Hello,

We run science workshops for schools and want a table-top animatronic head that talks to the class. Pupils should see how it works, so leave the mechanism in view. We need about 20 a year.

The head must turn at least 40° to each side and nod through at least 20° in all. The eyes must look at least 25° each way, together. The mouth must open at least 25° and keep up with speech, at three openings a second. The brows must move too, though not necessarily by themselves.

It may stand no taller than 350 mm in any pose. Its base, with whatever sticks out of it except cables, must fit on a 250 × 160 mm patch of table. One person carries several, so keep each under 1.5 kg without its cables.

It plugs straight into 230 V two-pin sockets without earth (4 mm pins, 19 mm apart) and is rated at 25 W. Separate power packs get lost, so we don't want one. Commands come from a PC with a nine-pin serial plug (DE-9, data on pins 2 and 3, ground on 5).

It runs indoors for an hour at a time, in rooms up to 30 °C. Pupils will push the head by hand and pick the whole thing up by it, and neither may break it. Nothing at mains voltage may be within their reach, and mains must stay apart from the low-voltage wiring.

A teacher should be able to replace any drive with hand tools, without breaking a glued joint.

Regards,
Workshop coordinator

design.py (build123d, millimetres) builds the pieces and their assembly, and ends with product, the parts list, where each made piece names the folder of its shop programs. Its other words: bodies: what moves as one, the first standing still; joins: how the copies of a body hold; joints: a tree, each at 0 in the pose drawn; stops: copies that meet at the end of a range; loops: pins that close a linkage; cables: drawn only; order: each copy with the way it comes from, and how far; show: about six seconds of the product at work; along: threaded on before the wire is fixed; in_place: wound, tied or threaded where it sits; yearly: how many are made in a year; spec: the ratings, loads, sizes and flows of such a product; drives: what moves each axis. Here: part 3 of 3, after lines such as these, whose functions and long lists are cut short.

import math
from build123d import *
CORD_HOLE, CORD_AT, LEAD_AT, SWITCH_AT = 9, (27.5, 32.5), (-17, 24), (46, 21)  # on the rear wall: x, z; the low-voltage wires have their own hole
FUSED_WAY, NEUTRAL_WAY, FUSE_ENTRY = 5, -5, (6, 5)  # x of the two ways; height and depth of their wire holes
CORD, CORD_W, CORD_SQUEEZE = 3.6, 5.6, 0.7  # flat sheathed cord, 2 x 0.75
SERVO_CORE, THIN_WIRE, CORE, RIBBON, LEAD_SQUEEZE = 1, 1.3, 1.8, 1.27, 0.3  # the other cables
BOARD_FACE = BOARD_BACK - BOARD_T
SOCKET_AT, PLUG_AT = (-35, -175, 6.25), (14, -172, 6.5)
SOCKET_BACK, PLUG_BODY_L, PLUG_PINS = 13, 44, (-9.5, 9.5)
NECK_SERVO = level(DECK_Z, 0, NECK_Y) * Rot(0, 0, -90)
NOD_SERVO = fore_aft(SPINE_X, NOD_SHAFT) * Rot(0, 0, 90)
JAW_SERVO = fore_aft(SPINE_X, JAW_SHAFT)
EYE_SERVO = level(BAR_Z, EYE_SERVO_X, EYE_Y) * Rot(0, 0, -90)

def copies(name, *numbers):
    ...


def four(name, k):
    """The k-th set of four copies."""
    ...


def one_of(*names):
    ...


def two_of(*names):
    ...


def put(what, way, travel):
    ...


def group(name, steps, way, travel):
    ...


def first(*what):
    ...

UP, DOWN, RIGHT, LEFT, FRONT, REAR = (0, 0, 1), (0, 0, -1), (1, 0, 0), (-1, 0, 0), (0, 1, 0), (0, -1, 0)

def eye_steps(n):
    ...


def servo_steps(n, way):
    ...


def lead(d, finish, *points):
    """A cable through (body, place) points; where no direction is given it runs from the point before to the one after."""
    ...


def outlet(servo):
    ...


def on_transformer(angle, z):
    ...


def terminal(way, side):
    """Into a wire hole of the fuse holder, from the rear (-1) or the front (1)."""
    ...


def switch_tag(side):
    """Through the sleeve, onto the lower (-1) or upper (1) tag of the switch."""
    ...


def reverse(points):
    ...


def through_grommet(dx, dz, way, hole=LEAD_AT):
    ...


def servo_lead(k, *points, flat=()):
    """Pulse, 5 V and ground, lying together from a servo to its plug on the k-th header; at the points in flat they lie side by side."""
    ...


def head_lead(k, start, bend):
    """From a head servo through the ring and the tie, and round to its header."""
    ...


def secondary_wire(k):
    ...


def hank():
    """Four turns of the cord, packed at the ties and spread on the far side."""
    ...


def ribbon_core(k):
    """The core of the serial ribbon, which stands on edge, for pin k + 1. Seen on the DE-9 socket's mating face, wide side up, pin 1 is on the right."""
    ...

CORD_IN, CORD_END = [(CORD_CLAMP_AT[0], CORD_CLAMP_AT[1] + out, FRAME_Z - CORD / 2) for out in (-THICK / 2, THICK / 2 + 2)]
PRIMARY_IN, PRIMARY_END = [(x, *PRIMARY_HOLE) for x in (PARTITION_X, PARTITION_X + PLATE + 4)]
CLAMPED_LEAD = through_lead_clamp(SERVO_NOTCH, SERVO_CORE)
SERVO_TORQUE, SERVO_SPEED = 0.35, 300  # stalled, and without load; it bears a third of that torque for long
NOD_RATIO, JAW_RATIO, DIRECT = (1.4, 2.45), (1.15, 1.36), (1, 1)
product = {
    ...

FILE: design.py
    "drives": [
        {"joint": joint, "by": [f"Servo case-{n}", f"Servo output-{n}"], "rated": round(SERVO_TORQUE * least / 3, 3), "peak": round(SERVO_TORQUE * least, 2),
         "speed": round(SERVO_SPEED / most)}
        for n, joint, (least, most) in ((1, "neck", DIRECT), (2, "nod", NOD_RATIO), (3, "jaw", JAW_RATIO), (4, "eyes", DIRECT))
    ],
    # Cord and primary lead keep their sheaths until they are inside the mains room, which no low-voltage wire and no outside screw enters.
    # 12-0-12 V, 25 VA: transformer secondary, three white wires through the lead clamp to the board's J1, two Schottky diodes and 1500 uF.
    # The centre tap is the middle wire at the transformer, in the clamp and at J1.
    # That gives 17 V in a show, and 10 V in the troughs with all four servos stalled; both regulators need 7 V.
    # 5 V, 3 A, for the servos on J3 to J6: LM2596 step-down regulator. They take 0.8 A in a show, and 2.8 A when all start together.
    # 5 V, 0.1 A, for the module and the MAX232 alone: 78L05. They take 30 mA.
    # Each servo holds its own bridge and potentiometer, and takes its pulse from one pin of the module by its three-core lead.
    # RS-232: pins 1 to 5 of the DE-9 socket, five-core ribbon to J2, MAX232, module.
    "cables": [
        *head_lead(0, [("head", outlet(EYE_SERVO), FRONT), ("head", (-24, 63, 213), DOWN), ("head", (-27, 59, 190)), ("head", (-29, 30, 180))],
                  [(24, -66, 131), (58, -72, 118), (76, -79, 103)]),
        *head_lead(1, [("head", outlet(JAW_SERVO), REAR), ("head", (-29, 0, 195))], [(22, -68, 127), (50, -72, 116), (72, -76, 115), (84, -82, 96), (66, -85, 90)]),
        *head_lead(2, [("head", outlet(NOD_SERVO), DOWN), ("head", (-24, -16, 190))], [(20, -70, 124), (52, -74, 102), (72, -80, 86), (62, -84, 76)]),
        # This lead goes through the grommet before its contacts are latched into the plug.
        *servo_lead(3, ("base", outlet(NECK_SERVO), FRONT), ("base", (-2, 25, 22), DOWN), ("base", (-3, 17, 16), REAR), ("base", (-8, 0, 19)), ("base", (-17, -11, 29)),
             *CLAMPED_LEAD, *through_grommet(1.5, 2, REAR),
             ("base", (-4, -56, 37)), ("base", (27, -55, 49)), ("neck", (45, -55, 59)), ("neck", (70, -64, 76)), ("neck", (66, -82, 70)), ("neck", (46, BOARD_FACE - 26, 72)),
             flat=CLAMPED_LEAD),
        *[secondary_wire(k) for k in range(3)],
        *[ribbon_core(k) for k in range(5)],
        lead(CORD, "black plastic", ("base", (PLUG_AT[0] + PLUG_BODY_L, *PLUG_AT[1:]), RIGHT), ("base", (85, -170, 2)),
             *[("base", p) for p in hank()], ("base", (112, -150, 17)), ("base", (120, -120, 18)), ("base", (88, -88, 15)), ("base", (60, -82, 5)), ("base", (34, -74, 12)),
             *through_grommet(0, 0, FRONT, CORD_AT), ("base", CORD_IN, FRONT), ("base", CORD_END, FRONT)),
        lead(CORE, "brown plastic", ("base", CORD_END, FRONT), ("base", (37, -12, 32.5)), *switch_tag(1)),
        lead(CORE, "brown plastic", *reverse(switch_tag(-1)), *terminal(FUSED_WAY, -1)),
        lead(CORE, "blue plastic", ("base", CORD_END, FRONT), *terminal(NEUTRAL_WAY, -1)),
        lead(CORD, "black plastic", ("base", on_transformer(45, 26), (1, 0.6, 0)), ("base", PRIMARY_IN, RIGHT), ("base", PRIMARY_END, RIGHT)),
        lead(CORE, "brown plastic", ("base", PRIMARY_END, RIGHT), ("base", (35, 38, 31)), *terminal(FUSED_WAY, 1)),
        lead(CORE, "blue plastic", ("base", PRIMARY_END, RIGHT), *terminal(NEUTRAL_WAY, 1)),
    ],
    "order": [
        first("Sole frame-1"), *group("ribs", [first("Rib-1"), put(one_of("Partition", "Bulkhead"), REAR, 6)], UP, 10), put("Deck frame-1", UP, 15),
        put("Rear wall-1", REAR, 10), put("Side wall-1", RIGHT, 10), put("Side wall-2", LEFT, 10), put(two_of("Side facet"), UP, 20),
        put(one_of("Right corner wall", "Left corner wall"), FRONT, 40), put("Front wall-1", FRONT, 10), put("Front facet-1", UP, 20),
        put(one_of("Right corner facet", "Left corner facet"), UP, 20), put(one_of("Grommet", "Cord grommet"), REAR, 6),
        {"group": "switch", "steps": [first("Mains switch-1"), put(two_of("Tag sleeve"), FRONT, 8)]}, {"put": ["@switch"], "path": [[0, 24, 0], [0, 0, -30]]},
        put("Switch washer-1", REAR, 22), put("Switch nut-1", REAR, 22),
        put(one_of("Transformer", "Fuse holder", "Cord clamp"), DOWN, 36), put(["Transformer screw-1", *two_of("Holder screw", "Tapping screw")], DOWN, 45),
        *group("deck", [first("Deck-1"), *servo_steps(1, UP), put("Drum-1", UP, 20)], UP, 35), put(four("Deck screw", 1), UP, 20),
        put("Lead clamp-1", DOWN, 36), put(copies("Tapping screw", 3, 4), DOWN, 45),
        put("Mains lid-1", DOWN, 10), put(four("Lid screw", 1), DOWN, 12),
        put("Floor-1", DOWN, 10), put(copies("Floor screw", *range(1, 7)), DOWN, 12), put(four("Foot", 1), DOWN, 5), put("Thrust ring-1", UP, 10),
        *group("turntable", [first("Platform-1"), put(two_of("Drive bush"), UP, 6), put("Disc horn-1", DOWN, 8), put(two_of("Disc screw"), UP, 14),
                             put(two_of("Disc nut"), DOWN, 8), put("Turntable hub-1", DOWN, 8)], UP, 12),
        put("Horn screw-1", UP, 10), put("Back plate-1", UP, 6), put(two_of("Cheek"), UP, 65), put(two_of("Cheek stay"), RIGHT, 18), put("Neck gusset-1", UP, 6),
        put("Rod lug-1", FRONT, 6), put("Lug pad-1", FRONT, 20), put("Cable ring-1", LEFT, 6), put(four("Board boss", 1), REAR, 6),
        *group("head", [
            first("Spine-1"), put("Nod hub-1", LEFT, 6), put("Nod hub-2", RIGHT, 6), put("Nod bush-1", RIGHT, 14),
            *group("crossbar", [first("Crossbar-1"), put("Crossbar rib-1", UP, 6), put(two_of("Eye boss"), UP, 6), put(two_of("Brow lug"), UP, 12),
                                *servo_steps(4, UP)], UP, 75),
            put("Spine brace-1", LEFT, 40), put("Nose side-1", LEFT, 6), put("Nose side-2", RIGHT, 6), put("Nose strip-1", FRONT, 20),
            put("Upper lip-1", FRONT, 25), put("Moustache-1", FRONT, 8),
            *group("jaw", [first("Lower lip-1"), put(two_of("Jaw side"), DOWN, 16), put("Chin-1", FRONT, 12), put("Jaw tip-1", DOWN, 5)], DOWN, 60),
            put("Hinge pin-1", RIGHT, 18), put("Pin keeper-1", LEFT, 12),
            *servo_steps(3, RIGHT), *servo_steps(2, RIGHT),
            put("Jaw rod-1", RIGHT, 22), put("Arm horn-1", RIGHT, 14), put("Horn screw-3", RIGHT, 10), put("Sleeve-3", RIGHT, 10),
            *eye_steps(1), *eye_steps(2),
            *group("eye horn", [first("Arm horn-2"), put("Horn pin-1", DOWN, 14)], UP, 10), put("Horn screw-4", UP, 10),
            put("Tie bar-1", UP, 12), put([*two_of("Post cap"), "Sleeve-6"], UP, 10),
            *group("brows", [first("Brow bar-1"), put("Brow lever-1", RIGHT, 60), put(two_of("Brow ear"), REAR, 6), put(two_of("Brow"), FRONT, 6)], FRONT, 20),
            put("Brow shaft-1", RIGHT, 110), put("Sleeve-9", LEFT, 10),
            *group("crest", [first("Crest plate-1"), put(two_of("Crest spacer"), RIGHT, 6), put("Crest plate-2", RIGHT, 6)], UP, 45),
            put("Hinge pin-2", RIGHT, 18), put("Pin keeper-2", LEFT, 12),
            put("Brow link-1", RIGHT, 22), put("Crest rod-1", RIGHT, 20), put(copies("Sleeve", 5, 7, 8), LEFT, 10),
        ], UP, 75),
        put("Washer-2", RIGHT, 6), put("Nod screw-1", RIGHT, 24), put("Washer-1", LEFT, 10), put("Nod nut-1", LEFT, 10),
        {"put": ["Nod rod-1"], "path": [[-9.5, 0, 0], [0, 0, 12], [90, 0, 0]]},
        put("Bar horn-1", RIGHT, 14), put("Horn screw-2", RIGHT, 10), put(copies("Sleeve", 1, 2, 4), RIGHT, 10),
        *group("board", [first("Control board-1"),
                         *group("regulator", [first("Heat sink-1"), put("Regulator-1", UP, 14), put("Sink screw-1", UP, 14), put("Sink nut-1", DOWN, 8)], REAR, 8),
                         put(["Controller module-1", *four("Servo header", 1)], REAR, 8)], REAR, 10),
        put("Sink guard-1", REAR, 30), put(two_of("Board screw"), REAR, 16), put(four("Servo plug", 1), REAR, 10), put(two_of("Plug marker"), REAR, 10),
        {"put": one_of("Ribbon strain relief", "Supply strain relief"), "in_place": "poured"},
        put(one_of("Socket body", "Socket shell"), UP, 20), put(["Plug body-1", *two_of("Plug pin")], UP, 20),
        {"put": [*copies("Wire tie", 1, 2, 3), "Lead tie-1", *two_of("Cord tie")], "in_place": "tied"},
    ],
    "show": [
        {"move": {"eyes": 30}, "seconds": 0.4},
        {"move": {"neck": 45, "eyes": 0}, "seconds": 0.9},
        {"move": {"jaw": -28, "nod": -10}, "seconds": 0.4},
        {"move": {"jaw": -3}, "seconds": 0.25},
        {"move": {"jaw": -22, "nod": 4, "eyes": -30}, "seconds": 0.4},
        {"move": {"jaw": 0, "neck": -45}, "seconds": 1.2},
        {"move": {"nod": 9.9, "eyes": 0, "jaw": -15}, "seconds": 0.5},
        {"move": {"nod": -12, "jaw": -30}, "seconds": 0.6},
        {"move": {"jaw": -4}, "seconds": 0.25},
        {"move": {"jaw": -24, "eyes": 20}, "seconds": 0.3},
        {"move": {"neck": 0, "nod": 0, "jaw": 0, "eyes": 0}, "seconds": 0.9},
    ],
    "spec": {"grams": 1100, "size": [None, None, 310], "volts": 230, "watts": 25},
}
